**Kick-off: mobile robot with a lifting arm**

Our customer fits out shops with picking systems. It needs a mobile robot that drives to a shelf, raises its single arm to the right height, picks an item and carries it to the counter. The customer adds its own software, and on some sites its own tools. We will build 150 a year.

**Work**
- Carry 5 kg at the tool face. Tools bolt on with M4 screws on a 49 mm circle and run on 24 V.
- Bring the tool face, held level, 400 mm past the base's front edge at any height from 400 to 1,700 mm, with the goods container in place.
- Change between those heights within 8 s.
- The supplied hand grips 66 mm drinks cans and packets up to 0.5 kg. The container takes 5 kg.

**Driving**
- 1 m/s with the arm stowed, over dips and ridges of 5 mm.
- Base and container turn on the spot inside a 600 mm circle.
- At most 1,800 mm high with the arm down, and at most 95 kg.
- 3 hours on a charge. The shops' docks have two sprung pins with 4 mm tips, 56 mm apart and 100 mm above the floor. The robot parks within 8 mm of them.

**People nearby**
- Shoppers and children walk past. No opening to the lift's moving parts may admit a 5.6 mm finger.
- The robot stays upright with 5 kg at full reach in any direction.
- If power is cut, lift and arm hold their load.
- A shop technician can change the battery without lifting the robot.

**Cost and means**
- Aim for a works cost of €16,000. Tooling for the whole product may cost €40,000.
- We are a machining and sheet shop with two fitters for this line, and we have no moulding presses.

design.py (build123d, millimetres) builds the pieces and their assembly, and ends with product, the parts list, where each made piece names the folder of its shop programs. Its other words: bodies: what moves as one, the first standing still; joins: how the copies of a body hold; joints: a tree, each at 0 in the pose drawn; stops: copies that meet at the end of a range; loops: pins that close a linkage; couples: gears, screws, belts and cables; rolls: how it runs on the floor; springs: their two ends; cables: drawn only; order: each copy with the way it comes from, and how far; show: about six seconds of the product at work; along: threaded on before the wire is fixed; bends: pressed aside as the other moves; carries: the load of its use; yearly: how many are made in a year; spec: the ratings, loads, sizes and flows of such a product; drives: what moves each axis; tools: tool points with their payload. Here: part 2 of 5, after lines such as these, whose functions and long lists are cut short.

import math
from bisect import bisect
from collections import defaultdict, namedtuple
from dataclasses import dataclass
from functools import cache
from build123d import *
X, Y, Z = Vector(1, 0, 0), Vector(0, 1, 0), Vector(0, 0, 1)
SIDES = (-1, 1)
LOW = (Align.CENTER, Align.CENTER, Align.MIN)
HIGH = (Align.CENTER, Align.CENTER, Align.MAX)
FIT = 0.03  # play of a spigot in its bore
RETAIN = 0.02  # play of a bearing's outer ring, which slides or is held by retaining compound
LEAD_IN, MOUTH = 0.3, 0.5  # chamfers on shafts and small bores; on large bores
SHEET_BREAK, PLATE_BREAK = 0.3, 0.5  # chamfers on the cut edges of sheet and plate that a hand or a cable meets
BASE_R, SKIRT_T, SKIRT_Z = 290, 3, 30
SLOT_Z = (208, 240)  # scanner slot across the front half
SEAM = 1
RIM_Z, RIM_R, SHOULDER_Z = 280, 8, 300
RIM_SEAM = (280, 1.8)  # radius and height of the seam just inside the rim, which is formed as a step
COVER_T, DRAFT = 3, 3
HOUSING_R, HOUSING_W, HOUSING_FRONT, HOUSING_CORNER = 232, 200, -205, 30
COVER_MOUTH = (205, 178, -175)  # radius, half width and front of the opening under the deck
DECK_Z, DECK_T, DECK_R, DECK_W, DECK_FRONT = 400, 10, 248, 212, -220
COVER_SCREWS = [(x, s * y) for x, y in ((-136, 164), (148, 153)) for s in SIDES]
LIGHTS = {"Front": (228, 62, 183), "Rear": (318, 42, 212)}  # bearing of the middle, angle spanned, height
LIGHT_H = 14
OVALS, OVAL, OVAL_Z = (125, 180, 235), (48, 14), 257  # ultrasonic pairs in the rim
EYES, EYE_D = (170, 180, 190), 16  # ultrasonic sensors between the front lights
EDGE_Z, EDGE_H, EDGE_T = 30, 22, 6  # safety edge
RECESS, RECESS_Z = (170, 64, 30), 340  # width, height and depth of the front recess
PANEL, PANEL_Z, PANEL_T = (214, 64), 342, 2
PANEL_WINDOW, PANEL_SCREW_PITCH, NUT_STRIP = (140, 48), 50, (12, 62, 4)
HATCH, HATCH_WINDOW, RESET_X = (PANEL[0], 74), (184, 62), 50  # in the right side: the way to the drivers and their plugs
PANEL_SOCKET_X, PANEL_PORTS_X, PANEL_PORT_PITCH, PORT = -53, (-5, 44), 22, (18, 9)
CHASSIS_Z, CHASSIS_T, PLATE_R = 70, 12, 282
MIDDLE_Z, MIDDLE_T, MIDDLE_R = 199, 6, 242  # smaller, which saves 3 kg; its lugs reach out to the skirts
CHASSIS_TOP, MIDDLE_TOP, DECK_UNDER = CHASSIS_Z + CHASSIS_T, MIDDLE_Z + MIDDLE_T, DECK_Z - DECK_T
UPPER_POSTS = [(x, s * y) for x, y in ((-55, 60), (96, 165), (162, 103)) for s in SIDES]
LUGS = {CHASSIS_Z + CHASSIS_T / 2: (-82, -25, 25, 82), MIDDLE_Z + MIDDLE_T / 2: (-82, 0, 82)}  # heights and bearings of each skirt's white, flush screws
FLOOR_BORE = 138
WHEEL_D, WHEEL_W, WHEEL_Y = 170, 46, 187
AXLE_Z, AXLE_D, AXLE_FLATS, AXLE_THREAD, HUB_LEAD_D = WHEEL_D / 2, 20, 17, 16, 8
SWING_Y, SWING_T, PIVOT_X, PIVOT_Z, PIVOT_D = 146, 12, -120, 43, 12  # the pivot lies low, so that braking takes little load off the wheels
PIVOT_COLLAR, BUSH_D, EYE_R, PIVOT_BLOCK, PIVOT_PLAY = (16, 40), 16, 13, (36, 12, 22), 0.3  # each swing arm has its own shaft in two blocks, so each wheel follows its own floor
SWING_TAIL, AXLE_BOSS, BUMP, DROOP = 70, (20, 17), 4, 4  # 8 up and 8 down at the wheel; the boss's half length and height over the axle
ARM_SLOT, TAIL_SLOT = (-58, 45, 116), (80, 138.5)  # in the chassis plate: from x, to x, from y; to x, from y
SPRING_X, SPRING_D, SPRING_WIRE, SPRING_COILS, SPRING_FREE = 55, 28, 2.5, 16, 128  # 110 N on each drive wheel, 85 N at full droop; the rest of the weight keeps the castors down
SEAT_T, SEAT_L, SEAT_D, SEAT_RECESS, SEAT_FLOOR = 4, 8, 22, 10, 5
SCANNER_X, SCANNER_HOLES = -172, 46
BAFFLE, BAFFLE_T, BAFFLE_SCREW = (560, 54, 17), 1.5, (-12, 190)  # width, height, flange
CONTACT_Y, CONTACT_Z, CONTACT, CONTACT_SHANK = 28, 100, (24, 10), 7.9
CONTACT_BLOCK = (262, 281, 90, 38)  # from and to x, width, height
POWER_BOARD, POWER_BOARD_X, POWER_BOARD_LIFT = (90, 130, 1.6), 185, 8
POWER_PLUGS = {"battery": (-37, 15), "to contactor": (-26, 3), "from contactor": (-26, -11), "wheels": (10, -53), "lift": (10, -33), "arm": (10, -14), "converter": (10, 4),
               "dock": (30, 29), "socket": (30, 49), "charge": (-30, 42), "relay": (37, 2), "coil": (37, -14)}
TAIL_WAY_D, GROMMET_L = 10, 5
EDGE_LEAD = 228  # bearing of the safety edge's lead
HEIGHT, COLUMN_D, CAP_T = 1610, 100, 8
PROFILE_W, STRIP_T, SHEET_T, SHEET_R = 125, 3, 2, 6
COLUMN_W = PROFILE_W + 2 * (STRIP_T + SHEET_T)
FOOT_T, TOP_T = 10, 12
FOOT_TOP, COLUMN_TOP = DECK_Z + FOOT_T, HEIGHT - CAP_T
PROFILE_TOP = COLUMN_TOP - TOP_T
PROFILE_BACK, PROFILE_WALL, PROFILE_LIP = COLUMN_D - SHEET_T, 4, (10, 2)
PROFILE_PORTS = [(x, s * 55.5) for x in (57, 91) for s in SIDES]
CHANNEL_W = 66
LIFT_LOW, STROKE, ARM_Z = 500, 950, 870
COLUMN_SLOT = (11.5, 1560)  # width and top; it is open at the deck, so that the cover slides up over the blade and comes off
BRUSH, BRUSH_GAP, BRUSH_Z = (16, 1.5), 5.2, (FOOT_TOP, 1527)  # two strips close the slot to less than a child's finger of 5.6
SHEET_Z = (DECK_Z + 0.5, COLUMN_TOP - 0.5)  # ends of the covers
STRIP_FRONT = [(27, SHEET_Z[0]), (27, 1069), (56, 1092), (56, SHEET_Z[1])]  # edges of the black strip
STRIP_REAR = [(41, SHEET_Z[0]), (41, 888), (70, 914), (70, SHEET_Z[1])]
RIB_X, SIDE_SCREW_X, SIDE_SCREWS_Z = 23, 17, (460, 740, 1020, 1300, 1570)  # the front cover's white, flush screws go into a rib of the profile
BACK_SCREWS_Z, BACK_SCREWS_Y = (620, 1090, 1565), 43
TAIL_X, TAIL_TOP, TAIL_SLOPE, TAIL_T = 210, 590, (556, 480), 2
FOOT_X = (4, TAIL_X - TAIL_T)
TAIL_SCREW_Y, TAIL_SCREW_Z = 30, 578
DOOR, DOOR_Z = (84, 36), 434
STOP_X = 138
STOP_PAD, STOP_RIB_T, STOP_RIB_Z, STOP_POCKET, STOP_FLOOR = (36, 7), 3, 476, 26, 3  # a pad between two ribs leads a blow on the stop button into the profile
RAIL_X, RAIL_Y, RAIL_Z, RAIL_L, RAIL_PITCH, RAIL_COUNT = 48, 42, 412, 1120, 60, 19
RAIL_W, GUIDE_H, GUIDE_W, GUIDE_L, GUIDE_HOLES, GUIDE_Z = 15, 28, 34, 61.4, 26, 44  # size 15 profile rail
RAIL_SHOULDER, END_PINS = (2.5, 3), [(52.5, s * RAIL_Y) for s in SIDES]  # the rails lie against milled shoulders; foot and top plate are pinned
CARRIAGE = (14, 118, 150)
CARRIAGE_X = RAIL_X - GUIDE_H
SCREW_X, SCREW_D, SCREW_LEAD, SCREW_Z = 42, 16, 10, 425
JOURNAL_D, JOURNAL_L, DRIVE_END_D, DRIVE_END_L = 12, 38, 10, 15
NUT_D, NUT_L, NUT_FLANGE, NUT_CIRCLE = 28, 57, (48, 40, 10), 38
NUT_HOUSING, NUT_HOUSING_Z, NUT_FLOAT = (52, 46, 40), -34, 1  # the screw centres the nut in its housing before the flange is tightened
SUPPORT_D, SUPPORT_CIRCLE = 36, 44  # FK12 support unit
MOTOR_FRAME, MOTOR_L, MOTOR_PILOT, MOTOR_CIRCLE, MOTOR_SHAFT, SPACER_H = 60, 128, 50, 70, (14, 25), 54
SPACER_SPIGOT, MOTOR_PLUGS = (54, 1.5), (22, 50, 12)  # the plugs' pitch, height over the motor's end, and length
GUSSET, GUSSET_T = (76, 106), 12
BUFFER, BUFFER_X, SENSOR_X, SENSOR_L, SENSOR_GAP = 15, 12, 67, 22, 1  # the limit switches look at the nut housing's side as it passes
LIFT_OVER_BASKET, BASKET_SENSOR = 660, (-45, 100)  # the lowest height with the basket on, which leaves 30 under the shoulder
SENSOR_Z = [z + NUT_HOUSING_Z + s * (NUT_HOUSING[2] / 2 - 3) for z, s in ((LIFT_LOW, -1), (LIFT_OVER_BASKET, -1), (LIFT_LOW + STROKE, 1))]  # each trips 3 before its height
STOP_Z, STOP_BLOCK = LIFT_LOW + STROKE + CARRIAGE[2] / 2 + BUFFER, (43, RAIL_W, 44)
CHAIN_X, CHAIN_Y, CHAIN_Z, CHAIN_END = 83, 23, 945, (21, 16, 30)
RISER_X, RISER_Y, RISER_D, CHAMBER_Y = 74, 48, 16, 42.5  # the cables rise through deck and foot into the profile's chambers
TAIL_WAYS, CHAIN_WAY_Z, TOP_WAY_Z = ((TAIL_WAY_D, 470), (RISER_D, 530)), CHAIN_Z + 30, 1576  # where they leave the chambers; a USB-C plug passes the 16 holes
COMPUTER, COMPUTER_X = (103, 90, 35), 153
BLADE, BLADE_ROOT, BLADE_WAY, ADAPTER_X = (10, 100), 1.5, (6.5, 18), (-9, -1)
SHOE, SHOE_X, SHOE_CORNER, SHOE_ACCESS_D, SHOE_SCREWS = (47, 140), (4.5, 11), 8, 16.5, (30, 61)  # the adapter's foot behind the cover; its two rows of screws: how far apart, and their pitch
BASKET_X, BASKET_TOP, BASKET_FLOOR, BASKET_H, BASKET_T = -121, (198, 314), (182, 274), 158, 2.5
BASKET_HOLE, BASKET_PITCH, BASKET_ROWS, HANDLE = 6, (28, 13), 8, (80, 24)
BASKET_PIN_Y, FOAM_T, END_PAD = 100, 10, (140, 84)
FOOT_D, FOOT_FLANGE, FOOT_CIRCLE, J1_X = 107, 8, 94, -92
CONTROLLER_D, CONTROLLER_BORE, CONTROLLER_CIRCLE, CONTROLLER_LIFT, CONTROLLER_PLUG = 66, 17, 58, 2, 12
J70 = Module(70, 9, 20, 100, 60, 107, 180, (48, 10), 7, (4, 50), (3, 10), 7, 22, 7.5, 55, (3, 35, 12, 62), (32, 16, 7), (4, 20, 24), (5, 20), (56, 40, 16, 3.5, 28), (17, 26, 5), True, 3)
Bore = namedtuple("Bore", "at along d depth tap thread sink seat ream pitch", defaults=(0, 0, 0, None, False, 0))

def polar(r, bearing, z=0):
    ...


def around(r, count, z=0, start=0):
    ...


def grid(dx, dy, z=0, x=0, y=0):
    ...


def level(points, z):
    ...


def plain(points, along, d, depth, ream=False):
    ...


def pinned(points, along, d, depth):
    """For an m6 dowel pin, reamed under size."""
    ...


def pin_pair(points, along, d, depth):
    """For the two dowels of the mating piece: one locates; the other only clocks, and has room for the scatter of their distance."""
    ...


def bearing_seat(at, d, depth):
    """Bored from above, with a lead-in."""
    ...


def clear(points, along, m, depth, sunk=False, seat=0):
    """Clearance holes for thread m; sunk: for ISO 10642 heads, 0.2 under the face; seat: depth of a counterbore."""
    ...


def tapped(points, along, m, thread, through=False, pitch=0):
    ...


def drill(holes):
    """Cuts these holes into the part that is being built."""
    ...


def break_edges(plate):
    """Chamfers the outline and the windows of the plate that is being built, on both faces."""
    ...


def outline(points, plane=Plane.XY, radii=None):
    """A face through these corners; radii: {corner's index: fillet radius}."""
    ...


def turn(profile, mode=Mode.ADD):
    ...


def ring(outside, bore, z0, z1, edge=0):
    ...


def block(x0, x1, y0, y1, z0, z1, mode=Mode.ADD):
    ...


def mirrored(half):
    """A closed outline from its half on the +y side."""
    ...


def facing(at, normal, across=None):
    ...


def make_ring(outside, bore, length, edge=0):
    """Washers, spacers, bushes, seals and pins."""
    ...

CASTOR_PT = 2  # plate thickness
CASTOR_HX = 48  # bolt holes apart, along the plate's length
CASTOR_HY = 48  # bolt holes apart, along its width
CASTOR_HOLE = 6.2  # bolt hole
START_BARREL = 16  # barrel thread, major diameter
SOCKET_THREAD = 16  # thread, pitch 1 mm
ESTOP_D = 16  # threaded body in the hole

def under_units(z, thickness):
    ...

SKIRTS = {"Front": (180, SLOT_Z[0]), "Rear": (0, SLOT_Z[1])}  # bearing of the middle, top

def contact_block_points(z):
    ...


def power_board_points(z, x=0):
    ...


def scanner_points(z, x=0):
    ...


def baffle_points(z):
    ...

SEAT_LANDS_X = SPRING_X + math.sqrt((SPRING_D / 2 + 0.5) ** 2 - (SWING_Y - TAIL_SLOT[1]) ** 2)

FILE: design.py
SWING_TOP = PIVOT_Z + (CHASSIS_TOP - PIVOT_Z + (SEAT_LANDS_X - PIVOT_X) * math.sin(math.radians(DROOP))) / math.cos(math.radians(DROOP))
SWING_NECK = PIVOT_Z + (CHASSIS_Z - PIVOT_Z) * math.cos(math.radians(BUMP)) - (ARM_SLOT[0] - PIVOT_X) * math.sin(math.radians(BUMP))
SPRING_FITTED = round(MIDDLE_Z - SWING_TOP - 2 * SEAT_T, 2)


def swing_arm_holes():
    return (plain([(PIVOT_X, PIVOT_Z, SWING_T)], -Z, PIVOT_D, SWING_T, ream=True) + pinned([(PIVOT_X, PIVOT_Z - EYE_R, SWING_T / 2)], Y, 4, 2 * EYE_R)
            + tapped([(SPRING_X, SWING_TOP, SWING_T / 2)], -Y, 5, 8))


def axle_section(play=0):
    with BuildSketch() as flats:
        Circle(AXLE_D / 2 + play)
        Rectangle(2 * AXLE_D, AXLE_FLATS + 2 * play, mode=Mode.INTERSECT)
    return flats.sketch


def make_swing_arm():
    """Lies flat: its y is the robot's z."""
    front, under, over = PIVOT_X - EYE_R, PIVOT_Z - EYE_R, PIVOT_Z + EYE_R
    side = [(front, under), (PIVOT_X + 25, under), (18, AXLE_Z - 25), (40, CHASSIS_TOP), (SWING_TAIL, CHASSIS_TOP), (SWING_TAIL, SWING_TOP), (AXLE_BOSS[0] + 12, SWING_TOP),
            *((s * AXLE_BOSS[0], AXLE_Z + AXLE_BOSS[1]) for s in (1, -1)), (ARM_SLOT[0] + 14, SWING_NECK), (PIVOT_X + 30, SWING_NECK), (PIVOT_X + 16, over), (front, over)]
    with BuildPart() as arm:
        extrude(outline(side, radii={0: 8, 1: 20, 2: 15, 3: 12, 4: 3, **dict.fromkeys(range(6, len(side)), 8)}), SWING_T, dir=Z)
        extrude(axle_section(0.1).moved(Pos(0, AXLE_Z)), SWING_T, dir=Z, mode=Mode.SUBTRACT)
        drill(swing_arm_holes())
    return arm.part


def spring_seat_profile():
    return [(5.5, 0), (SPRING_D + 2, 0, 0.5), (SPRING_D + 2, SEAT_T), (SEAT_D, SEAT_T), (SEAT_D, SEAT_T + SEAT_L, 1), (SEAT_RECESS, SEAT_T + SEAT_L), (SEAT_RECESS, SEAT_FLOOR), (5.5, SEAT_FLOOR)]


def make_spring_seat():
    with BuildPart() as seat:
        turn(spring_seat_profile())
    return seat.part


def make_suspension_spring():
    return make_ring(SPRING_D, SPRING_D - 2 * SPRING_WIRE, SPRING_FITTED)


AXLE_SHOULDER = SWING_Y + SWING_T / 2 - WHEEL_Y  # along the wheel's own z, which points outward
AXLE_END, AXLE_BORE = AXLE_SHOULDER - 34, HUB_LEAD_D + 1


def make_hub_motor_stator():
    with BuildPart() as stator:
        turn([(AXLE_BORE, AXLE_END), (AXLE_THREAD, AXLE_END, 1), (AXLE_THREAD, AXLE_SHOULDER), (28, AXLE_SHOULDER), (28, -14), (118, -14, 2), (118, 14, 2), (17, 14), (17, 20), (0, 20), (0, 0), (AXLE_BORE, 0)])
        with BuildSketch(Plane.XY.offset(AXLE_SHOULDER)):
            add(axle_section())
            Circle(AXLE_BORE / 2, mode=Mode.SUBTRACT)
        extrude(amount=0.5 - SWING_T)
    return stator.part


def make_hub_motor_rotor():
    w = WHEEL_W / 2
    with BuildPart() as rotor:
        turn([(28.1, -w + 1), (136, -w + 1, 1), (136, w - 1, 1), (60, w - 1), (54, w), (0, w), (0, 20.1), (17.1, 20.1), (17.1, 14.1), (36, 14.1), (36, 17), (119.5, 17), (119.5, -17), (40, -17), (40, -14.1), (28.1, -14.1)])
    return rotor.part


def make_tyre():
    with BuildPart() as tyre:
        turn(ring(WHEEL_D, 136, -WHEEL_W / 2, WHEEL_W / 2))
        fillet(tyre.edges().filter_by(GeomType.CIRCLE).filter_by(lambda e: e.radius > WHEEL_D / 2 - 1), 9)
    return tyre.part


def castor_holes():
    return plain(grid(CASTOR_HX, CASTOR_HY, -CASTOR_PT), Z, CASTOR_HOLE, CASTOR_PT)


def contact_points(x):
    return [Vector(x, s * CONTACT_Y, CONTACT_Z) for s in SIDES]


def contact_block_holes():
    x0, x1, _, height = CONTACT_BLOCK
    return clear(contact_block_points(CHASSIS_TOP + height), -Z, 5, height, seat=height - 24) + plain(contact_points(x0), X, 8, x1 - x0)


def make_contact_block():
    x0, x1, width, height = CONTACT_BLOCK
    with BuildPart() as holder:
        block(x0, x1, -width / 2, width / 2, CHASSIS_TOP, CHASSIS_TOP + height)
        drill(contact_block_holes())
    return holder.part


def charging_contact_profile():
    """The shank passes through the block, so that the screw clamps its lead on brass."""
    end = CONTACT_BLOCK[0] - CONTACT_BLOCK[1]
    return [(0, end), (CONTACT_SHANK, end, LEAD_IN), (CONTACT_SHANK, 0), (CONTACT[0], 0, LEAD_IN), (*CONTACT, 1), (0, CONTACT[1])]


def charging_contact_holes():
    return tapped([(0, 0, charging_contact_profile()[0][1])], Z, 5, 11)


def make_charging_contact():
    with BuildPart() as contact:
        turn(charging_contact_profile())
        drill(charging_contact_holes())
    return contact.part


def make_power_board():
    with BuildPart() as board:
        with BuildSketch():
            RectangleRounded(*POWER_BOARD[:2], 3)
        extrude(amount=POWER_BOARD[2])
        drill(plain(power_board_points(0), Z, 3.2, POWER_BOARD[2]))
        drill(plain([POWER_PLUGS[f"{side} contactor"] for side in ("to", "from")], Z, 4.4, POWER_BOARD[2]))  # the 6 mm2 leads are soldered in here
    return board.part


def arc_bar(r0, r1, z0, z1, bearing, span):
    with BuildPart() as bar:
        revolve(outline([(r0, z0), (r1, z0), (r1, z1), (r0, z1)], Plane(origin=(0, 0, 0), x_dir=polar(1, bearing - span / 2), z_dir=polar(1, bearing - span / 2 - 90))), Axis.Z, span)
    return bar.part


def light_slot(end, bearing, r0, r1, play=0):
    """The round-ended outline of a light, wrapped on the skirt."""
    span, z, r = LIGHTS[end][1] - math.degrees(LIGHT_H / BASE_R), LIGHTS[end][2], LIGHT_H / 2 - play
    with BuildPart() as slot:
        add(arc_bar(r0 - 3, r1 + 3, z - r, z + r, bearing, span))
        for s in SIDES:
            with Locations(facing(polar(BASE_R - 1, bearing + s * span / 2, z), polar(1, bearing + s * span / 2))):
                Cylinder(r - 0.02, 10)
        add(arc_bar(r0, r1, z - LIGHT_H, z + LIGHT_H, bearing, span + 10), mode=Mode.INTERSECT)
    return slot.part


SKIRT_SPAN = 180 - math.degrees(SEAM / BASE_R)


def skirt_windows(end):
    """Bearing, height and diameter of the round holes."""
    if end == "Front":
        return [(a, LIGHTS["Front"][2], EYE_D + 0.2) for a in EYES] + [(EDGE_LEAD, EDGE_Z + EDGE_H / 2, 5)]
    return [(s * math.degrees(math.asin(CONTACT_Y / BASE_R)), CONTACT_Z, CONTACT[0] + 2) for s in SIDES]


def skirt_holes(end):
    return [h for z, bearings in LUGS.items() for a in bearings for h in clear([polar(BASE_R, SKIRTS[end][0] + a, z)], polar(-1, SKIRTS[end][0] + a), 3, SKIRT_T + 0.5, sunk=True)]


def make_skirt(end):
    with BuildPart() as skirt:
        add(arc_bar(BASE_R - SKIRT_T, BASE_R, SKIRT_Z, SKIRTS[end][1], SKIRTS[end][0], SKIRT_SPAN))
        for s in SIDES:
            add(light_slot(end, s * LIGHTS[end][0], BASE_R - SKIRT_T - 1, BASE_R + 1), mode=Mode.SUBTRACT)
        drill([Bore(polar(BASE_R, a, z), polar(-1, a), d, SKIRT_T + 1) for a, z, d in skirt_windows(end)] + skirt_holes(end))
    return skirt.part


def make_diffuser(end):
    return light_slot(end, 0, BASE_R - SKIRT_T, BASE_R, 0.1)


def make_light_strip(end):
    return arc_bar(BASE_R - SKIRT_T - 4, BASE_R - SKIRT_T, LIGHTS[end][2] - 10, LIGHTS[end][2] + 10, 0, LIGHTS[end][1])


def make_safety_edge():
    with BuildPart() as edge:
        section = [(BASE_R, EDGE_Z), (BASE_R + EDGE_T, EDGE_Z), (BASE_R + EDGE_T, EDGE_Z + EDGE_H), (BASE_R, EDGE_Z + EDGE_H)]
        revolve(outline(section, Plane.YZ, {1: 4, 2: 4}), Axis.Z, 180)
    return edge.part


def slot_floor_holes():
    t = SLOT_Z[0] - MIDDLE_TOP
    return clear(baffle_points(SLOT_Z[0]), -Z, 4, t) + clear(scanner_points(SLOT_Z[0], SCANNER_X), -Z, 3, t)


def make_slot_floor():
    with BuildPart() as floor:
        add(arc_bar(FLOOR_BORE, BASE_R - SKIRT_T - 0.3, MIDDLE_TOP, SLOT_Z[0], 180, 180))
        drill(slot_floor_holes())
    return floor.part


def baffle_holes():
    return clear(baffle_points(SLOT_Z[0] + BAFFLE_T), -Z, 4, BAFFLE_T)


def make_baffle():
    t, z, (width, height, flange) = BAFFLE_T, SLOT_Z[0], BAFFLE
    with BuildPart() as baffle:
        extrude(outline([(-flange, z), (0, z), (0, z + height), (-t, z + height), (-t, z + t), (-flange, z + t)], Plane.XZ, {1: 2 * t, 4: t}), width / 2, both=True)
        drill(baffle_holes())
    return baffle.part


def scanner_holes():
    return clear(scanner_points(4), -Z, 3, 4)


def make_laser_scanner():
    with BuildPart() as scanner:
        with BuildSketch():
            RectangleRounded(56, 56, 6)
        extrude(amount=4)
        turn([(0, 0), (54, 0), (54, 11), (50, 12), (48, 30, 2), (0, 30)])
        drill(scanner_holes())
    return scanner.part


def make_ultrasonic_sensor():
    with BuildPart() as sensor:
        turn([(0, -18), (EYE_D, -18, 0.5), (EYE_D, 0), (EYE_D + 3, 0), (EYE_D + 3, 1.2, 0.8), (EYE_D - 4, 1.2), (EYE_D - 4, 0.8), (0, 0.8)])
    return sensor.part


def make_ultrasonic_pair():
    with BuildPart() as sensor:
        with BuildSketch():
            SlotOverall(OVAL[0] - 0.1, OVAL[1] - 0.1)
        extrude(amount=-14)
        with GridLocations(OVAL[0] - OVAL[1] - 4, 1, 2, 1):
            Cylinder(5, 2, mode=Mode.SUBTRACT)
    return sensor.part


LEAN = math.tan(math.radians(DRAFT))


def deck_outline(r, half_width, front, corner, z):
    with BuildSketch(Plane.XY.offset(z)) as plan:
        Circle(r)
        with Locations((front, 0)):
            Rectangle(4 * r, 2 * half_width, align=(Align.MIN, Align.CENTER), mode=Mode.INTERSECT)
        fillet(plan.vertices().filter_by(lambda v: abs(v.Y) > 1), corner)
    return plan.sketch


def top_cover_body(wall=0, below=0):
    """The formed shell's outside, or with its wall the tool that it is drawn over."""
    z0, rim = SLOT_Z[1] + SEAM - below, BASE_R - wall
    rise = (SHOULDER_Z - RIM_Z) / (BASE_R - HOUSING_W)
    shoulder = [(rim - LEAN * (RIM_Z - SLOT_Z[1]), RIM_Z - wall * 0.8), (HOUSING_W - 20, SHOULDER_Z + 20 * rise - wall * 1.02)]
    r = RIM_SEAM[0] - wall * 0.8
    z = shoulder[0][1] + rise * (shoulder[0][0] - r)
    section = [(0, z0), (rim + LEAN * below, z0), shoulder[0], (r, z), (r - 0.6 * RIM_SEAM[1], z + RIM_SEAM[1]), shoulder[1], (0, shoulder[1][1])]
    with BuildPart() as body:
        revolve(outline(section, Plane.XZ, {2: RIM_R - wall, 4: COVER_T + 0.5 - wall}), Axis.Z)
        extrude(deck_outline(HOUSING_R - wall, HOUSING_W - wall, HOUSING_FRONT + wall, HOUSING_CORNER - wall, RIM_Z - 10), DECK_UNDER - wall - RIM_Z + 10, taper=DRAFT)
        fillet(body.edges().group_by(Axis.Z)[-1], 6 - wall)
    return body.part


def wall_place(bearing, distance, z):
    """On a drafted wall of the housing: z out of it, y up along it."""
    out = polar(1, bearing)
    return facing(out * (distance - LEAN * (z - RIM_Z + 10)) + Z * z, out + Z * LEAN, polar(1, bearing + 90))


RECESS_PLACE, PANEL_PLACE = wall_place(180, -HOUSING_FRONT, RECESS_Z), wall_place(270, HOUSING_W, PANEL_Z)
HATCH_PLACE = wall_place(90, HOUSING_W, PANEL_Z)
RECESS_MOUTH = facing(RECESS_PLACE.position, -X, -Y)
OVAL_PLACES = [facing(polar(BASE_R - LEAN * (OVAL_Z - SLOT_Z[1]) - 0.6, a, OVAL_Z), polar(1, a), polar(1, a + 90)) for a in OVALS]


def panel_points(z, size=PANEL):
    return grid(size[0] - 14, PANEL_SCREW_PITCH, z)


def top_cover_holes():
    return (clear(level(COVER_SCREWS, DECK_UNDER), -Z, 4, COVER_T + 0.5)
            + [h for place, size in ((PANEL_PLACE, PANEL), (HATCH_PLACE, HATCH)) for h in carried(place, clear(panel_points(0, size), -Z, 3, COVER_T + 0.5))])


def make_top_cover():
    with BuildPart() as cover:
        add(top_cover_body())
        add(top_cover_body(COVER_T, 1), mode=Mode.SUBTRACT)
        extrude(deck_outline(*COVER_MOUTH, 20, DECK_UNDER - COVER_T - 1), COVER_T + 2, mode=Mode.SUBTRACT)
        for place, size, corner in ((RECESS_MOUTH, RECESS, 10), (PANEL_PLACE, PANEL_WINDOW, 6), (HATCH_PLACE, HATCH_WINDOW, 6)):
            with BuildSketch(Plane(place)):
                RectangleRounded(*size[:2], corner)
            extrude(amount=2 * COVER_T, both=True, mode=Mode.SUBTRACT)
        with BuildSketch(*(Plane(place) for place in OVAL_PLACES)):
            SlotOverall(*OVAL)
        extrude(amount=COVER_T + 3, both=True, mode=Mode.SUBTRACT)
        drill(top_cover_holes())
    return cover.part


def recess_points(z):
    return grid(RECESS[0] + 8, RECESS[1] - 24, z)


def make_recess_liner():
    width, height, depth = RECESS
    with BuildPart() as liner:
        with BuildSketch(Plane.XY.offset(-COVER_T)):
            RectangleRounded(width + 18, height + 12, 14)
        extrude(amount=-2)
        with BuildSketch(Plane.XY.offset(-COVER_T)):
            RectangleRounded(width + 4, height + 4, 12)
            with Locations(*recess_points(0)):
                Circle(3.8)
        extrude(amount=COVER_T - depth)
        with BuildSketch():
            RectangleRounded(width, height, 10)
        extrude(amount=-depth, mode=Mode.SUBTRACT)
        drill(plain(recess_points(-depth), Z, 2.3, 11))
    return liner.part


BASE_CAMERA_Y, BUTTON_AT, BUTTON_D = -14, (62, 10), START_BARREL


def front_panel_holes():
    z = -RECESS[2] - PANEL_T
    return clear(recess_points(z), Z, 3, PANEL_T) + clear(camera_points(z, BASE_CAMERA_Y), Z, 3, PANEL_T) + plain([(*BUTTON_AT, z)], Z, BUTTON_D + 0.2, PANEL_T) + plain([(0, BASE_CAMERA_Y, z)], Z, 10, PANEL_T)


def make_front_panel():
    with BuildPart() as panel:
        with BuildSketch(Plane.XY.offset(-RECESS[2])):
            RectangleRounded(RECESS[0] + 18, RECESS[1] + 4, 6)
        extrude(amount=-PANEL_T)
        drill(front_panel_holes())
    return panel.part


def make_base_camera():
    with BuildPart() as camera:
        with BuildSketch():
            RectangleRounded(80, 20, 4)
        extrude(amount=20)
        with Locations(*[(x, 0, 20) for x in (-26, 0, 26)]):
            Cylinder(5, 2, mode=Mode.SUBTRACT)
        drill(tapped(camera_points(0), Z, 3, 5))
    return camera.part


def port_points():
    return [Vector(x, s * PANEL_PORT_PITCH / 2, PANEL_T) for x in PANEL_PORTS_X for s in SIDES]


def side_panel_holes():
    return clear(panel_points(PANEL_T), -Z, 3, PANEL_T) + plain([(PANEL_SOCKET_X, 4, PANEL_T)], -Z, SOCKET_THREAD + 0.2, PANEL_T)


def make_side_panel():
    with BuildPart() as panel:
        with BuildSketch():
            RectangleRounded(*PANEL, 6)
            with Locations(*level(port_points(), 0)):
                RectangleRounded(*PORT, 1, mode=Mode.SUBTRACT)
        extrude(amount=PANEL_T)
        drill(side_panel_holes())
    return panel.part


def service_hatch_holes():
    return clear(panel_points(PANEL_T, HATCH), -Z, 3, PANEL_T) + plain([(-RESET_X, 0, PANEL_T)], -Z, BUTTON_D + 0.2, PANEL_T)


def make_service_hatch():
    with BuildPart() as hatch:
        with BuildSketch():
            RectangleRounded(*HATCH, 6)
        extrude(amount=PANEL_T)
        drill(service_hatch_holes())
    return hatch.part


def nut_strip_holes():
    return tapped([(0, s * PANEL_SCREW_PITCH / 2, NUT_STRIP[2]) for s in SIDES], -Z, 3, NUT_STRIP[2], True)


def make_nut_strip():
    """Stuck behind the top cover's wall, so that panel and hatch come off from outside."""
    with BuildPart() as strip:
        with BuildSketch():
            RectangleRounded(*NUT_STRIP[:2], 2)
        extrude(amount=NUT_STRIP[2])
        drill(nut_strip_holes())
    return strip.part


def make_panel_port(width, height):
    """A snap-in coupler with a mouth of that size."""
    with BuildPart() as port:
        with BuildSketch():
            RectangleRounded(PORT[0] + 3, PORT[1] + 3, 2)
        extrude(amount=1)
        with BuildSketch():
            RectangleRounded(PORT[0] - 0.2, PORT[1] - 0.2, 1)
        extrude(amount=-22)
        for s in SIDES:
            x = s * (PORT[0] / 2 - 0.2)
            extrude(outline([(x, -PANEL_T - 0.1), (x + s * 0.6, -PANEL_T - 0.1), (x, -PANEL_T - 4)], Plane.XZ), 2, both=True)
        block(-width / 2, width / 2, -height / 2, height / 2, -9, 1, Mode.SUBTRACT)
    return port.part


def foot_points(z):
    return [Vector(x, s * y, z) for x, y in ((13, 44), (182, 54), (195, 54)) for s in SIDES]


def basket_pins(z, x=0):
    return [Vector(x, s * BASKET_PIN_Y, z) for s in SIDES]


def riser_holes(z, thickness):
    return plain([(RISER_X, s * RISER_Y, z) for s in SIDES], -Z, RISER_D, thickness)


def deck_holes():
    return (clear(level(UPPER_POSTS, DECK_Z), -Z, 6, DECK_T, sunk=True) + clear(level(COVER_SCREWS, DECK_Z), -Z, 4, DECK_T, sunk=True) + tapped(foot_points(DECK_Z), -Z, 6, DECK_T, True)
            + under_units(DECK_UNDER, DECK_T) + pinned(basket_pins(DECK_Z, BASKET_X), -Z, 6, DECK_T) + tapped([(*BASKET_SENSOR, DECK_Z)], -Z, 8, DECK_T, True, pitch=1))


def make_deck():
    with BuildPart() as deck:
        extrude(deck_outline(DECK_R, DECK_W, DECK_FRONT, 40, DECK_UNDER), DECK_T)
        with BuildSketch(Plane.XY.offset(DECK_UNDER)):
            with Locations((SCREW_X, 0)):
                RectangleRounded(MOTOR_FRAME + 4, MOTOR_FRAME + 4, 5)  # for the lift motor
                RectangleRounded(MOTOR_PLUGS[0] + 20, MOTOR_FRAME / 2 + MOTOR_PLUGS[2] + 12, 5, align=(Align.CENTER, Align.MIN))  # and for its plugs
            with Locations(*(h.at for h in riser_holes(0, DECK_T))):
                Circle(RISER_D / 2)
        extrude(amount=DECK_T, mode=Mode.SUBTRACT)
        break_edges(deck)
        drill(deck_holes())
    return deck.part


RIM_H, RIM_W, BASKET_PIN_HOLE = 8, 1.5, 7


def basket_room(wall=BASKET_T):
    """The hollow inside, or with no wall the outside."""
    with BuildPart() as room:
        for size, z, grow in ((BASKET_FLOOR, wall, 0), (BASKET_TOP, BASKET_H - RIM_H, 0), (BASKET_TOP, BASKET_H, 0.2)):
            with BuildSketch(Plane.XY.offset(z)):
                RectangleRounded(size[0] + 2 * (grow - wall), size[1] + 2 * (grow - wall), 14 + grow - wall)
        loft(ruled=True)
    return room.part


def make_basket():
    top, middle = BASKET_H - RIM_H, 67
    with BuildPart() as basket:
        add(basket_room(0))
        with BuildSketch(Plane.XY.offset(top)):
            RectangleRounded(BASKET_TOP[0] + 2 * RIM_W, BASKET_TOP[1] + 2 * RIM_W, 14 + RIM_W)
        extrude(amount=RIM_H)
        add(basket_room(), mode=Mode.SUBTRACT)
        for k, columns in ((0, 9), (1, 6)):
            lean, outs = (BASKET_TOP[k] - BASKET_FLOOR[k]) / 2 / top, (polar(1, 90 * k), polar(-1, 90 * k))
            for out in outs:
                centre, spots = out * (BASKET_FLOOR[k] / 2 + lean * middle) + Z * middle, GridLocations(*BASKET_PITCH, columns, BASKET_ROWS).local_locations
                with BuildSketch(Plane(centre - out * 0.6, Z.cross(out), out - Z * lean)):
                    with GridLocations(BASKET_PITCH[0], 1, columns - 1, 1):
                        SlotOverall(BASKET_PITCH[1] * BASKET_ROWS + 6, 4, rotation=90)
                extrude(amount=2, dir=out, mode=Mode.SUBTRACT)
                drill(plain([centre + Z.cross(out) * s.position.X + (Z + out * lean) * s.position.Y for s in spots], -out, BASKET_HOLE, BASKET_T + 1.5))
        with BuildSketch(Plane.XZ):
            with Locations((0, top - HANDLE[1] / 2 + 3)):
                RectangleRounded(HANDLE[0], HANDLE[1] - RIM_H, 3)
        extrude(amount=BASKET_TOP[1], both=True, mode=Mode.SUBTRACT)
        drill(plain(basket_pins(0), Z, BASKET_PIN_HOLE, BASKET_T + 0.5))
    return basket.part


def make_basket_handle():
    """A clip over the rim; y = 0 is the wall's outside, z = 0 the rim's top."""
    with BuildPart() as handle:
        block(-HANDLE[0] / 2, HANDLE[0] / 2, -BASKET_T - 2.1, RIM_W + 2.1, -RIM_H + 0.5, 2)
        fillet(handle.edges().filter_by(Axis.X).group_by(Axis.Z)[-1], 2)
        block(-HANDLE[0], HANDLE[0], -BASKET_T - 0.1, RIM_W + 0.1, -RIM_H, 0, Mode.SUBTRACT)
    return handle.part


FLOOR_PAD = (BASKET_FLOOR[0] - 8, BASKET_FLOOR[1] - 8)


def make_foam_pad(size):
    with BuildPart() as pad:
        with BuildSketch():
            RectangleRounded(*size, 11 if size == FLOOR_PAD else 3)
        extrude(amount=FOAM_T)
    return pad.part


# ---------------------------------------------------------------- column: pieces
def profile_section(stock=0):
    """The extrusion's outline and its two chambers; stock lies on the rails' seats and shoulders."""
    w, inner, back, seat = PROFILE_W / 2, CHANNEL_W / 2, PROFILE_BACK, RAIL_X - stock
    lip, edge, crest = w - PROFILE_LIP[1], RAIL_Y + RAIL_W / 2, RAIL_X - RAIL_SHOULDER[0]
    shoulder = [(seat, edge - stock), (crest, edge - stock), (crest, edge + RAIL_SHOULDER[1]), (RAIL_X + 2, edge + RAIL_SHOULDER[1])]
    half = [(back - PROFILE_WALL, inner), (seat, inner), *shoulder, (RAIL_X + 2, lip), (PROFILE_LIP[0], lip), (PROFILE_LIP[0], w + STRIP_T), (RIB_X, w + STRIP_T), (RIB_X, w), (back - 3, w), (back, w - 3)]
    chamber = [(57, inner + 4), (back - 5, inner + 4), (back - 5, 48), (87, 48), (84, 51), (84, w - 3.5), (64, w - 3.5), (64, 51), (61, 48), (57, 48)]
    return mirrored(half), [chamber, [(x, -y) for x, y in reversed(chamber)]]


def rail_points(x):
    return [Vector(x, s * RAIL_Y, RAIL_Z + (RAIL_L - RAIL_PITCH * (RAIL_COUNT - 1)) / 2 + RAIL_PITCH * k) for s in SIDES for k in range(RAIL_COUNT)]


def stop_block_points(x, y=0):
    return [Vector(x, y, STOP_Z + z) for z in (20, STOP_BLOCK[2] - 8)]


def side_points(y):
    return [Vector(SIDE_SCREW_X, y, z) for z in SIDE_SCREWS_Z]


def back_points(x, heights):
    return [Vector(x, s * BACK_SCREWS_Y, z) for z in heights for s in SIDES]


GUSSET_Y, GUSSET_STEPS, GUSSET_FEET = PROFILE_PORTS[1][1], ((30, 56), (10, 94)), (14, 62)  # grip and height of its two screws; places of the two under it


def chain_points(x, y, z):
    return [Vector(x, y * 8, z + s * 9) for s in SIDES]


def tail_ways():
    return [h for d, z in TAIL_WAYS for h in plain([(PROFILE_BACK, s * CHAMBER_Y, z) for s in SIDES], -X, d, 6)]


def channel_ways(width):
    """Drilled from outside through a chamber into the channel."""
    return [h for s, x, z in ((1, CHAIN_X, CHAIN_WAY_Z), (-1, RISER_X, TOP_WAY_Z)) for h in plain([(x, s * width / 2, z)], -Y * s, RISER_D, (width - CHANNEL_W) / 2)]

def sensor_holes():
    """Tapped in the channel's wall, through wider holes in the outside."""
    return plain([(SENSOR_X, -PROFILE_W / 2, z) for z in SENSOR_Z], Y, 10, 15) + tapped([(SENSOR_X, -CHANNEL_W / 2 - PROFILE_WALL, z) for z in SENSOR_Z], Y, 8, PROFILE_WALL, True, pitch=1)


def make_grommet(d, length=GROMMET_L):
    """For a hole of d, which squeezes its wall by a sixth."""
    with BuildPart() as grommet:
        turn([(d - 2, -length, LEAD_IN), (d + 0.4, -length, LEAD_IN), (d + 0.4, 0), (d + 3, 0), (d + 3, 1, LEAD_IN), (d - 2, 1, LEAD_IN)])
    return grommet.part


def column_profile_holes():
    seats = rail_points(RAIL_X) + [p for s in SIDES for p in stop_block_points(RAIL_X, s * RAIL_Y)]
    return (tapped(seats, X, 4, 9, True) + tapped(chain_points(PROFILE_BACK - PROFILE_WALL, 1, CHAIN_Z), X, 3, PROFILE_WALL, True)
            + [h for s in SIDES for h in tapped(side_points(s * (PROFILE_W / 2 + STRIP_T)), -Y * s, 2.5, PROFILE_LIP[1] + STRIP_T, True)]
            + tapped(back_points(PROFILE_BACK, (*BACK_SCREWS_Z, TAIL_SCREW_Z)), -X, 3, 5, True)
            + tail_ways() + channel_ways(PROFILE_W) + sensor_holes() + pin_pair(level(END_PINS, FOOT_TOP), Z, 4, 8) + pin_pair(level(END_PINS, PROFILE_TOP), -Z, 4, 8)
            + tapped([(PROFILE_BACK, s * GUSSET_Y, FOOT_TOP + z) for s in SIDES for _, z in GUSSET_STEPS], -X, 6, 14, True)
            + tapped(level(PROFILE_PORTS, FOOT_TOP), Z, 6, 18) + tapped(level(PROFILE_PORTS, PROFILE_TOP), -Z, 6, 18))


def make_column_profile():
    edge, chambers = profile_section()
    with BuildPart() as profile:
        extrude(outline(edge, Plane.XY.offset(FOOT_TOP)), PROFILE_TOP - FOOT_TOP, dir=Z)
        for chamber in chambers:
            extrude(outline(chamber, Plane.XY.offset(FOOT_TOP)), PROFILE_TOP - FOOT_TOP, dir=Z, mode=Mode.SUBTRACT)
        drill(column_profile_holes())
    return profile.part


def on_screw(circle, z):
    return [p + X * SCREW_X for p in around(circle / 2, 4, z, 45)]


def computer_points(z, x=0):
    return grid(COMPUTER[0] - 12, COMPUTER[1] - 12, z, x)


def tail_feet(x):
    return [Vector(x, s * TAIL_SCREW_Y, DECK_Z + FOOT_T / 2) for s in SIDES]


SPACER_RECESS, SPACER_PLAY = SPACER_SPIGOT[1] + 0.5, 0.1  # the coupling takes up what the play leaves


def column_foot_holes():
    gussets = [Vector(PROFILE_BACK + x, s * GUSSET_Y, DECK_Z) for x in GUSSET_FEET for s in SIDES]
    return (clear(level(PROFILE_PORTS, DECK_Z), Z, 6, FOOT_T, seat=6.2) + clear(gussets, Z, 6, FOOT_T, sunk=True) + tapped(computer_points(FOOT_TOP, COMPUTER_X), -Z, 3, FOOT_T, True)
            + clear(foot_points(FOOT_TOP), -Z, 6, FOOT_T) + tapped(on_screw(MOTOR_CIRCLE, FOOT_TOP), -Z, 5, FOOT_T, True) + tapped(on_screw(SUPPORT_CIRCLE, FOOT_TOP), -Z, 4, FOOT_T - SPACER_RECESS, True)
            + tapped([(BUFFER_X, 0, FOOT_TOP)], -Z, 4, FOOT_T, True) + pinned(level(END_PINS, FOOT_TOP), -Z, 4, FOOT_T) + riser_holes(FOOT_TOP, FOOT_T)
            + bearing_seat((SCREW_X, 0, FOOT_TOP), SUPPORT_D, FOOT_T) + tapped(tail_feet(FOOT_X[1]), -X, 3, 8))


def make_column_foot():
    with BuildPart() as foot:
        with BuildSketch(Plane.XY.offset(DECK_Z)):
            with Locations((FOOT_X[0], 0)):
                RectangleRounded(FOOT_X[1] - FOOT_X[0], PROFILE_W, SHEET_R, align=(Align.MIN, Align.CENTER))
        extrude(amount=FOOT_T)
        with Locations((SCREW_X, 0, DECK_Z)):
            Cylinder(SPACER_SPIGOT[0] / 2, SPACER_RECESS, align=LOW, mode=Mode.SUBTRACT)
        drill(column_foot_holes())
    return foot.part


def gusset_holes():
    return ([h for x, y in GUSSET_STEPS for h in clear([(x, y, GUSSET_T / 2)], -X, 6, x)] + tapped([(x, 0, GUSSET_T / 2) for x in GUSSET_FEET], Y, 6, 12))


def make_gusset():
    """Lies flat: its y is the robot's z."""
    (low, y0), (high, y1) = GUSSET_STEPS
    side = [(0, 0), (GUSSET[0], 0), (GUSSET[0], 22), (low + 14, y0 - 9), (low, y0 - 9), (low, y0 + 12), (high + 8, y1 - 9), (high, y1 - 9), (high, GUSSET[1]), (0, GUSSET[1])]
    with BuildPart() as gusset:
        extrude(outline(side, radii={2: 4, 4: 2, 5: 4, 7: 2, 8: 3}), GUSSET_T, dir=Z)
        drill(gusset_holes())
    return gusset.part


def cap_points(z):
    return grid(56, 64, z, COLUMN_D / 2 - 2)


def top_plate_holes():
    return (clear(level(PROFILE_PORTS, COLUMN_TOP), -Z, 6, TOP_T, seat=6.2) + tapped(cap_points(COLUMN_TOP), -Z, 3, TOP_T, True) + pinned(level(END_PINS, COLUMN_TOP), -Z, 4, TOP_T)
            + bearing_seat((SCREW_X, 0, COLUMN_TOP), 26 + RETAIN, TOP_T))


def make_top_plate():
    """It ends with the profile's lips, so that the camera's clamp passes when the front cover slides up."""
    with BuildPart() as plate:
        with BuildSketch(Plane.XY.offset(PROFILE_TOP)):
            with Locations((PROFILE_LIP[0], 0)):
                RectangleRounded(PROFILE_BACK - PROFILE_LIP[0], PROFILE_W, 4, align=(Align.MIN, Align.CENTER))
        extrude(amount=TOP_T)
        drill(top_plate_holes())
    return plate.part


def top_cap_holes():
    return clear(cap_points(HEIGHT), -Z, 3, CAP_T, sunk=True)


def make_top_cap():
    with BuildPart() as cap:
        with BuildSketch(Plane.XY.offset(COLUMN_TOP)):
            with Locations((COLUMN_D / 2, 0)):
                RectangleRounded(COLUMN_D + 1, COLUMN_W + 1, SHEET_R + SHEET_T + 0.5)
        extrude(amount=CAP_T)
        drill(top_cap_holes())
    return cap.part


COUPLING_Z, COUPLING_D, CLAMP_X, CLAMP_Z = SCREW_Z - JOURNAL_L - 17, 32, 11, 10.5


def motor_spacer_holes():
    return clear(on_screw(MOTOR_CIRCLE, DECK_Z), -Z, 5, SPACER_H) + plain([(SCREW_X + 5, -MOTOR_FRAME / 2, COUPLING_Z - CLAMP_Z)], Y, 20, 12)  # the window to the coupling's screw


def make_motor_spacer():
    with BuildPart() as spacer:
        with BuildSketch(Plane.XY.offset(DECK_Z)):
            with Locations((SCREW_X, 0)):
                RectangleRounded(MOTOR_FRAME, MOTOR_FRAME, 4)
                Circle(MOTOR_PILOT / 2, mode=Mode.SUBTRACT)
        extrude(amount=-SPACER_H)
        with BuildSketch(Plane.XY.offset(DECK_Z)):
            with Locations((SCREW_X, 0)):
                Circle((SPACER_SPIGOT[0] - SPACER_PLAY) / 2)
                Circle(MOTOR_PILOT / 2, mode=Mode.SUBTRACT)
        extrude(amount=SPACER_SPIGOT[1])
        chamfer(spacer.faces().sort_by(Axis.Z)[-1].outer_wire().edges(), LEAD_IN)
        drill(motor_spacer_holes())
    return spacer.part


def lift_motor_holes():
    return clear(around(MOTOR_CIRCLE / 2, 4, -8, 45), Z, 5, 8)


def motor_plugs():
    """The ends of its two plugs."""
    pitch, height, length = MOTOR_PLUGS
    return [Vector(s * pitch / 2, MOTOR_FRAME / 2 + length, height - MOTOR_L) for s in SIDES]


def make_lift_motor():
    with BuildPart() as motor:
        with BuildSketch():
            RectangleRounded(MOTOR_FRAME, MOTOR_FRAME, 4)
        extrude(amount=-MOTOR_L)
        with BuildSketch(Plane.XY.offset(-8)):
            with GridLocations(MOTOR_FRAME, MOTOR_FRAME, 2, 2):
                RectangleRounded(22, 22, 5)
        extrude(amount=-MOTOR_L, mode=Mode.SUBTRACT)
        Cylinder((MOTOR_PILOT - FIT) / 2, 3, align=LOW)
        with Locations(*(facing(p, -Y) for p in motor_plugs())):
            Cylinder(6, MOTOR_PLUGS[2] + 1, align=LOW)
        drill(lift_motor_holes() + plain([(0, 0, 3)], -Z, MOTOR_SHAFT[0] + 0.1, 43))
    return motor.part


def make_lift_motor_shaft():
    return make_ring(MOTOR_SHAFT[0], 0, 39.9 + MOTOR_SHAFT[1], 0.5)


def coupling_holes():
    seats = [Vector(CLAMP_X, -5, s * CLAMP_Z) for s in SIDES]
    return clear([p - Y * 11 for p in seats], Y, 3, 16, seat=11) + tapped([p + Y * 5.5 for p in seats], Y, 3, 14, through=True)


def make_coupling():
    d = COUPLING_D
    with BuildPart() as coupling:
        turn([(MOTOR_SHAFT[0], -16), (d, -16, 0.5), (d, -5), (d - 3, -5), (d - 3, 5), (d, 5), (d, 16, 0.5), (DRIVE_END_D, 16), (DRIVE_END_D, 1.5), (MOTOR_SHAFT[0], 1.5)])
        for s in SIDES:
            block(0, d, -0.5, 0.5, s * 4, s * 16, Mode.SUBTRACT)  # the hub's slit
            block(0, d, -d, 0.5, s * 4, s * 5, Mode.SUBTRACT)
        drill(coupling_holes())
    return coupling.part


def make_ball_screw():
    length, end = PROFILE_TOP - SCREW_Z, -JOURNAL_L - DRIVE_END_L
    with BuildPart() as screw:
        turn([(0, end), (DRIVE_END_D, end, 0.5), (DRIVE_END_D, -JOURNAL_L), (JOURNAL_D, -JOURNAL_L, 0.5), (JOURNAL_D, 0), (SCREW_D, 0, 0.8), (SCREW_D, length, 0.8),
              (10, length), (10, length + 8), (9.6, length + 8), (9.6, length + 9.1), (10, length + 9.1), (10, length + 10.5, 0.5), (0, length + 10.5)])
    return screw.part


def make_circlip():
    with BuildPart() as clip:
        turn(ring(13.4, 9.6, 0, 1))
        block(0, 8, -0.8, 0.8, 0, 1, Mode.SUBTRACT)
    return clip.part


def ball_nut_holes():
    return clear(around(NUT_CIRCLE / 2, 4, -NUT_FLANGE[2], 45), Z, 5, NUT_FLANGE[2])


def make_ball_nut():
    with BuildPart() as nut:
        with BuildSketch():
            Circle(NUT_FLANGE[0] / 2)
            Rectangle(NUT_FLANGE[1], NUT_FLANGE[0], mode=Mode.INTERSECT)
            Circle(SCREW_D / 2 + 0.2, mode=Mode.SUBTRACT)
        extrude(amount=-NUT_FLANGE[2])
        turn(ring(NUT_D - FIT, SCREW_D + 0.4, 0, NUT_L - NUT_FLANGE[2]))
        drill(ball_nut_holes())
    return nut.part


def support_holes():
    return clear(around(SUPPORT_CIRCLE / 2, 4, 10, 45), -Z, 4, 10, seat=4.2)


def make_support_housing():
    with BuildPart() as housing:
        with BuildSketch():
            Circle(26)
            Rectangle(44, 44, mode=Mode.INTERSECT)
        extrude(amount=10)
        Cylinder((SUPPORT_D - FIT) / 2, FOOT_T + 1, align=HIGH)
        turn([(0, 11), (17.2, 11), (17.2, 7.1), (22.2, 7.1), (22.2, -9.1), (17.2, -9.1), (17.2, -12), (0, -12)], Mode.SUBTRACT)
        drill(support_holes())
    return housing.part


def make_support_inner_rings():
    with BuildPart() as rings:
        turn([(JOURNAL_D, SCREW_Z - FOOT_TOP), (17, SCREW_Z - FOOT_TOP), (17, 7), (22, 7), (22, -9), (17, -9), (17, -13), (JOURNAL_D, -13)])
    return rings.part


def rail_section(play=0):
    w, waist = RAIL_W / 2 + play, 5.5 + play
    half = [(-play, w), (6.8, w), (8.7, waist), (10.2, waist), (12, w), (14.2 + play, w), (15 + play, w - 0.8)]
    return outline(mirrored([(-x, y) for x, y in half]))


def guide_rail_holes():
    return clear([p - Vector(RAIL_X, RAIL_Y, RAIL_Z) for p in rail_points(RAIL_X - 15) if p.Y > 0], X, 4, 15, seat=5.3)


def make_guide_rail():
    with BuildPart() as rail:
        extrude(rail_section(), RAIL_L, dir=Z)
        drill(guide_rail_holes())
    return rail.part


def guide_block_holes():
    return tapped([(-GUIDE_H, p.X, p.Y) for p in grid(GUIDE_HOLES, GUIDE_HOLES)], X, 4, 5)


def make_guide_block():
    with BuildPart() as guide:
        block(-GUIDE_H, -4.3, -GUIDE_W / 2, GUIDE_W / 2, -19.7, 19.7)
        block(1.2 - GUIDE_H, -4.3, 0.5 - GUIDE_W / 2, GUIDE_W / 2 - 0.5, -GUIDE_L / 2, GUIDE_L / 2)
        extrude(rail_section(0.15), GUIDE_L, both=True, mode=Mode.SUBTRACT)
        drill(guide_block_holes())
    return guide.part


def shoe_points(x):
    return [Vector(x, s * SHOE_SCREWS[0] / 2, k * SHOE_SCREWS[1]) for s in SIDES for k in (-1, 0, 1)]


def nut_housing_points(x):
    return [Vector(x, p.X, p.Y) for p in grid(32, 13, 0, 0, NUT_HOUSING_Z + 6.5)]


CARRIAGE_FACE, UNDER_SHOE = CARRIAGE_X - CARRIAGE[0], CARRIAGE_X - SHOE_X[1]


def carriage_holes():
    guides = [Vector(CARRIAGE_FACE, p.X, p.Y) for c in grid(2 * RAIL_Y, 2 * GUIDE_Z) for p in grid(GUIDE_HOLES, GUIDE_HOLES, 0, c.X, c.Y)]
    return (clear(guides, X, 4, CARRIAGE[0], seat=6.3) + clear(nut_housing_points(SHOE_X[1]), X, 5, UNDER_SHOE, seat=5.2)
            + tapped(shoe_points(SHOE_X[1]), X, 6, UNDER_SHOE, True))


def make_carriage_plate():
    with BuildPart() as plate:
        with BuildSketch(Plane.YZ.offset(CARRIAGE_FACE)):
            RectangleRounded(CARRIAGE[1] + 0.8, CARRIAGE[2], 3)
        extrude(amount=CARRIAGE[0])
        with BuildSketch(Plane.YZ.offset(CARRIAGE_FACE)):
            RectangleRounded(SHOE[0] + 0.1, SHOE[1] + 0.1, SHOE_CORNER)
        extrude(amount=SHOE_X[1] - CARRIAGE_FACE, mode=Mode.SUBTRACT)
        with BuildSketch(Plane.YZ.offset(CARRIAGE_FACE)):
            SlotOverall(BLADE_WAY[1], BLADE_WAY[0], rotation=90)
        extrude(amount=CARRIAGE[0], mode=Mode.SUBTRACT)
        drill(carriage_holes())
    return plate.part


NUT_Z, NUT_BACK = NUT_HOUSING_Z - NUT_HOUSING[2] / 2, CARRIAGE_X + NUT_HOUSING[0]


def nut_housing_holes():
    return (plain([(SCREW_X, 0, NUT_Z)], Z, NUT_D + NUT_FLOAT, NUT_HOUSING[2]) + tapped(on_screw(NUT_CIRCLE, NUT_Z), Z, 5, 11) + tapped(nut_housing_points(CARRIAGE_X), X, 5, 10)
            + tapped(chain_points(NUT_BACK, -1, NUT_HOUSING_Z), -X, 3, 6))


def make_nut_housing():
    with BuildPart() as housing:
        block(CARRIAGE_X, NUT_BACK, -NUT_HOUSING[1] / 2, NUT_HOUSING[1] / 2, NUT_Z, NUT_Z + NUT_HOUSING[2])
        drill(nut_housing_holes())
    return housing.part


ADAPTER_T, SHOE_FRONT, ADAPTER_BACK = ADAPTER_X[1] - ADAPTER_X[0], *(ADAPTER_X[0] - x for x in SHOE_X)


def arm_adapter_holes():
    return (clear([(p.Z, p.Y, SHOE_FRONT) for p in shoe_points(0)], -Z, 6, SHOE_FRONT - ADAPTER_BACK, sunk=True) + plain([p for p in shoe_points(0) if not p.Z], -Z, SHOE_ACCESS_D, ADAPTER_T)
            + tapped(around(FOOT_CIRCLE / 2, 6, 0, 30), -Z, 5, ADAPTER_T, True) + tapped(controller_points(CONTROLLER_LIFT), -Z, 2.5, 6))


def make_arm_adapter():
    """z points along the arm, x up. The blade behind the disc reaches through the column's slot to the shoe, whose middle screws go in through the disc."""
    with BuildPart() as adapter:
        turn([(0, -ADAPTER_T), (FOOT_D, -ADAPTER_T), (FOOT_D, 0), (J70.d - 0.15, 0), (J70.d - 0.15, CONTROLLER_LIFT), (CONTROLLER_CIRCLE - 6, CONTROLLER_LIFT), (CONTROLLER_CIRCLE - 6, 0), (0, 0)])
        with BuildSketch(Plane.XY.offset(-ADAPTER_T)):
            SlotOverall(BLADE[1], BLADE[0])
        extrude(amount=SHOE_FRONT + ADAPTER_T)
        with BuildSketch(Plane.XY.offset(SHOE_FRONT)):
            RectangleRounded(SHOE[1], SHOE[0], SHOE_CORNER)
        extrude(amount=ADAPTER_BACK - SHOE_FRONT)
        cheeks = adapter.faces().filter_by(Plane.XY).filter_by_position(Axis.Z, SHOE_FRONT - 0.1, 0.1 - ADAPTER_T)
        fillet([edge for cheek in cheeks for edge in cheek.inner_wires()[0].edges()], BLADE_ROOT)
        with BuildSketch():
            SlotOverall(BLADE_WAY[1], BLADE_WAY[0])
        extrude(amount=ADAPTER_BACK, mode=Mode.SUBTRACT)
        drill(arm_adapter_holes())
    return adapter.part


def stop_block_holes():
    return clear(stop_block_points(RAIL_X - STOP_BLOCK[0]), X, 4, STOP_BLOCK[0], seat=STOP_BLOCK[0] - 32) + tapped([(BUFFER_X, 0, STOP_Z)], Z, 4, 11)


def make_stop_block():
    with BuildPart() as stop:
        block(RAIL_X - STOP_BLOCK[0], RAIL_X, -STOP_BLOCK[1] / 2, STOP_BLOCK[1] / 2, STOP_Z, STOP_Z + STOP_BLOCK[2])
        drill(stop_block_holes())
    return stop.part


def make_buffer():
    with BuildPart() as buffer:
        turn([(0, -10), (4, -10, 0.4), (4, 0), (BUFFER, 0), (BUFFER, BUFFER, 1), (0, BUFFER)])
    return buffer.part


def make_proximity_switch():
    return make_ring(8, 0, SENSOR_L, 0.5)


def chain_end_holes():
    return clear(chain_points(3, -1, 0), -X, 3, 3)


def make_chain_end():
    """Its ear lies on x = 0; the chain hangs from it at y = -CHAIN_Y."""
    depth, width, height = CHAIN_END
    with BuildPart() as end:
        block(0, depth, -CHAIN_Y - width / 2, -CHAIN_Y + width / 2, -height / 2, height / 2)
        block(2.5, depth - 2.5, -CHAIN_Y - width / 2 + 2, -CHAIN_Y + width / 2 - 2, -height, height, Mode.SUBTRACT)
        block(0, 3, -CHAIN_Y + width / 2, -3.5, -height / 2, height / 2)
        drill(chain_end_holes())
    return end.part


def cover_section(z, wall=SHEET_T):
    with BuildSketch(Plane.XY.offset(z)) as section:
        with Locations((COLUMN_D / 2, 0)):
            RectangleRounded(COLUMN_D, COLUMN_W, SHEET_R + wall)
            RectangleRounded(COLUMN_D - 2 * wall, COLUMN_W - 2 * wall, SHEET_R, mode=Mode.SUBTRACT)
    return section.sketch


def leg_edges(cover, edge):
    """Both arrises along the end of each leg; edge: the x and z of that end's corners."""
    middles = [(Vector(a) + Vector(b)) / 2 for a, b in zip(edge, edge[1:])]
    return cover.edges().filter_by(lambda e: any((Vector(e.center().X, e.center().Z) - p).length < 0.01 for p in middles))


def front_cover_holes():
    return [h for s in SIDES for h in clear(side_points(s * COLUMN_W / 2), -Y * s, 2.5, SHEET_T, sunk=True)]


def make_front_cover():
    (width, z1), z0 = COLUMN_SLOT, DECK_Z - COLUMN_SLOT[0]
    with BuildPart() as cover:
        extrude(cover_section(DECK_Z), COLUMN_TOP - DECK_Z)
        extrude(outline([(-1, SHEET_Z[0]), *STRIP_FRONT, (-1, SHEET_Z[1])], Plane.XZ), COLUMN_W, both=True, mode=Mode.INTERSECT)
        with BuildSketch(Plane.YZ):
            with Locations((0, (z0 + z1) / 2)):
                SlotOverall(z1 - z0, width, rotation=90)
        extrude(amount=SHEET_T, mode=Mode.SUBTRACT)
        slot_edges = cover.edges().filter_by(Plane.YZ).filter_by(lambda e: abs(e.center().Y) < width and e.center().Z < z1 + width)
        chamfer(leg_edges(cover, STRIP_FRONT) + slot_edges, SHEET_BREAK)
        drill(front_cover_holes())
    return cover.part


def make_brush_strip(side):
    """Stuck behind the front cover; its bristles stand into the slot, and bend aside at the blade."""
    with BuildPart() as brush:
        block(SHEET_T, SHEET_T + BRUSH[1], side * BRUSH_GAP / 2, side * (BRUSH_GAP / 2 + BRUSH[0]), *BRUSH_Z)
        with BuildSketch(Plane.YZ):
            with Locations((0, ARM_Z)):
                SlotOverall(BLADE[1] + 0.4, BLADE[0] + 0.4, rotation=90)
        extrude(amount=2 * SHEET_T, mode=Mode.SUBTRACT)
    return brush.part


REAR_EDGE = [(STRIP_REAR[0][0], TAIL_TOP + SEAM), *STRIP_REAR[1:]]


def rear_cover_holes():
    return clear(back_points(COLUMN_D, BACK_SCREWS_Z), -X, 3, SHEET_T)


def make_rear_cover():
    with BuildPart() as cover:
        extrude(cover_section(DECK_Z), COLUMN_TOP - DECK_Z)
        extrude(outline([(COLUMN_D + 1, TAIL_TOP + SEAM), *REAR_EDGE, (COLUMN_D + 1, SHEET_Z[1])], Plane.XZ), COLUMN_W, both=True, mode=Mode.INTERSECT)
        chamfer(leg_edges(cover, REAR_EDGE), SHEET_BREAK)
        drill(rear_cover_holes())
    return cover.part


def make_side_strip():
    """Lies flat: its y is the robot's z. It is stuck on the profile, and shows between the two covers, which lap over it."""
    front = [(RIB_X + 0.5, SHEET_Z[0]), (RIB_X + 0.5, STRIP_FRONT[1][1] + 10), (38, STRIP_FRONT[2][1] + 10), (38, SHEET_Z[1])]
    rear = [(x + 9, z - 6 * (z not in SHEET_Z)) for x, z in STRIP_REAR]
    with BuildPart() as strip:
        extrude(outline(front + rear[::-1]), STRIP_T, dir=Z)
    return strip.part


TAIL_ANGLE = math.degrees(math.atan2(TAIL_SLOPE[0] - TAIL_SLOPE[1], TAIL_X - COLUMN_D))
STOP_PLACE = Pos(STOP_X, 0, TAIL_SLOPE[0] - (STOP_X - COLUMN_D) * math.tan(math.radians(TAIL_ANGLE))) * Rot(0, TAIL_ANGLE, 0)


def tail_body(wall):
    past, drop, front = bool(wall), wall * math.tan(math.radians(45 - TAIL_ANGLE / 2)), STRIP_REAR[0][0]
    side = [(front - past, DECK_Z - past), (TAIL_X - wall, DECK_Z - past), (TAIL_X - wall, TAIL_SLOPE[1] - drop), (COLUMN_D - wall, TAIL_SLOPE[0] - drop), (COLUMN_D - wall, TAIL_TOP + past), (front - past, TAIL_TOP + past)]
    with BuildPart() as body:
        extrude(outline(side, Plane.XZ, {2: 14 - wall, 3: 20 + wall}), COLUMN_W / 2 - wall, both=True)
        fillet(body.edges().filter_by(lambda e: abs(e.center().Y) > 1 and e.center().X > COLUMN_D - 5 and e.center().Z > DECK_Z + 1), SHEET_R + TAIL_T - wall)
    return body.part


def door_points(x):
    return [Vector(x, s * (DOOR[0] / 2 + 8), DOOR_Z) for s in SIDES]


def tail_holes():
    """For the screws to the profile and to the foot, the door's screws, and the stop button's seat."""
    return (clear(back_points(COLUMN_D, [TAIL_SCREW_Z]) + tail_feet(TAIL_X), -X, 3, TAIL_T) + plain(door_points(TAIL_X), -X, 2.3, 8)
            + carried(STOP_PLACE, plain([Vector()], -Z, ESTOP_D + 0.3, STOP_FLOOR + 1)))


def stop_button_seat():
    """The ribs' front edges lie on the profile's back."""
    width, thickness = STOP_PAD
    with BuildPart() as seat:
        with Locations(STOP_PLACE):
            Box(width, width, thickness, align=HIGH)
        for s in SIDES:
            block(PROFILE_BACK, TAIL_X, s * width / 2, s * (width / 2 - STOP_RIB_T), STOP_RIB_Z, TAIL_TOP)
        with Locations(STOP_PLACE * Pos(0, 0, -STOP_FLOOR)):
            Cylinder(STOP_POCKET / 2, thickness, align=HIGH, mode=Mode.SUBTRACT)
    return seat.part


def make_tail():
    with BuildPart() as tail:
        add(tail_body(0))
        add(tail_body(TAIL_T) - stop_button_seat(), mode=Mode.SUBTRACT)
        with Locations(*(facing(p, -X) for p in door_points(TAIL_X - 1))):
            Cylinder(3.2, 7, align=LOW)
        with BuildSketch(Plane.YZ.offset(TAIL_X)):
            with Locations((0, DOOR_Z)):
                RectangleRounded(*DOOR, 4)
            with Locations((0, DOOR_Z + DOOR[1] / 2 + 14)):
                with GridLocations(9, 1, 9, 1):
                    SlotOverall(12, 3, rotation=90)  # vents
        extrude(amount=-TAIL_T - 1, mode=Mode.SUBTRACT)
        drill(tail_holes())
    return tail.part
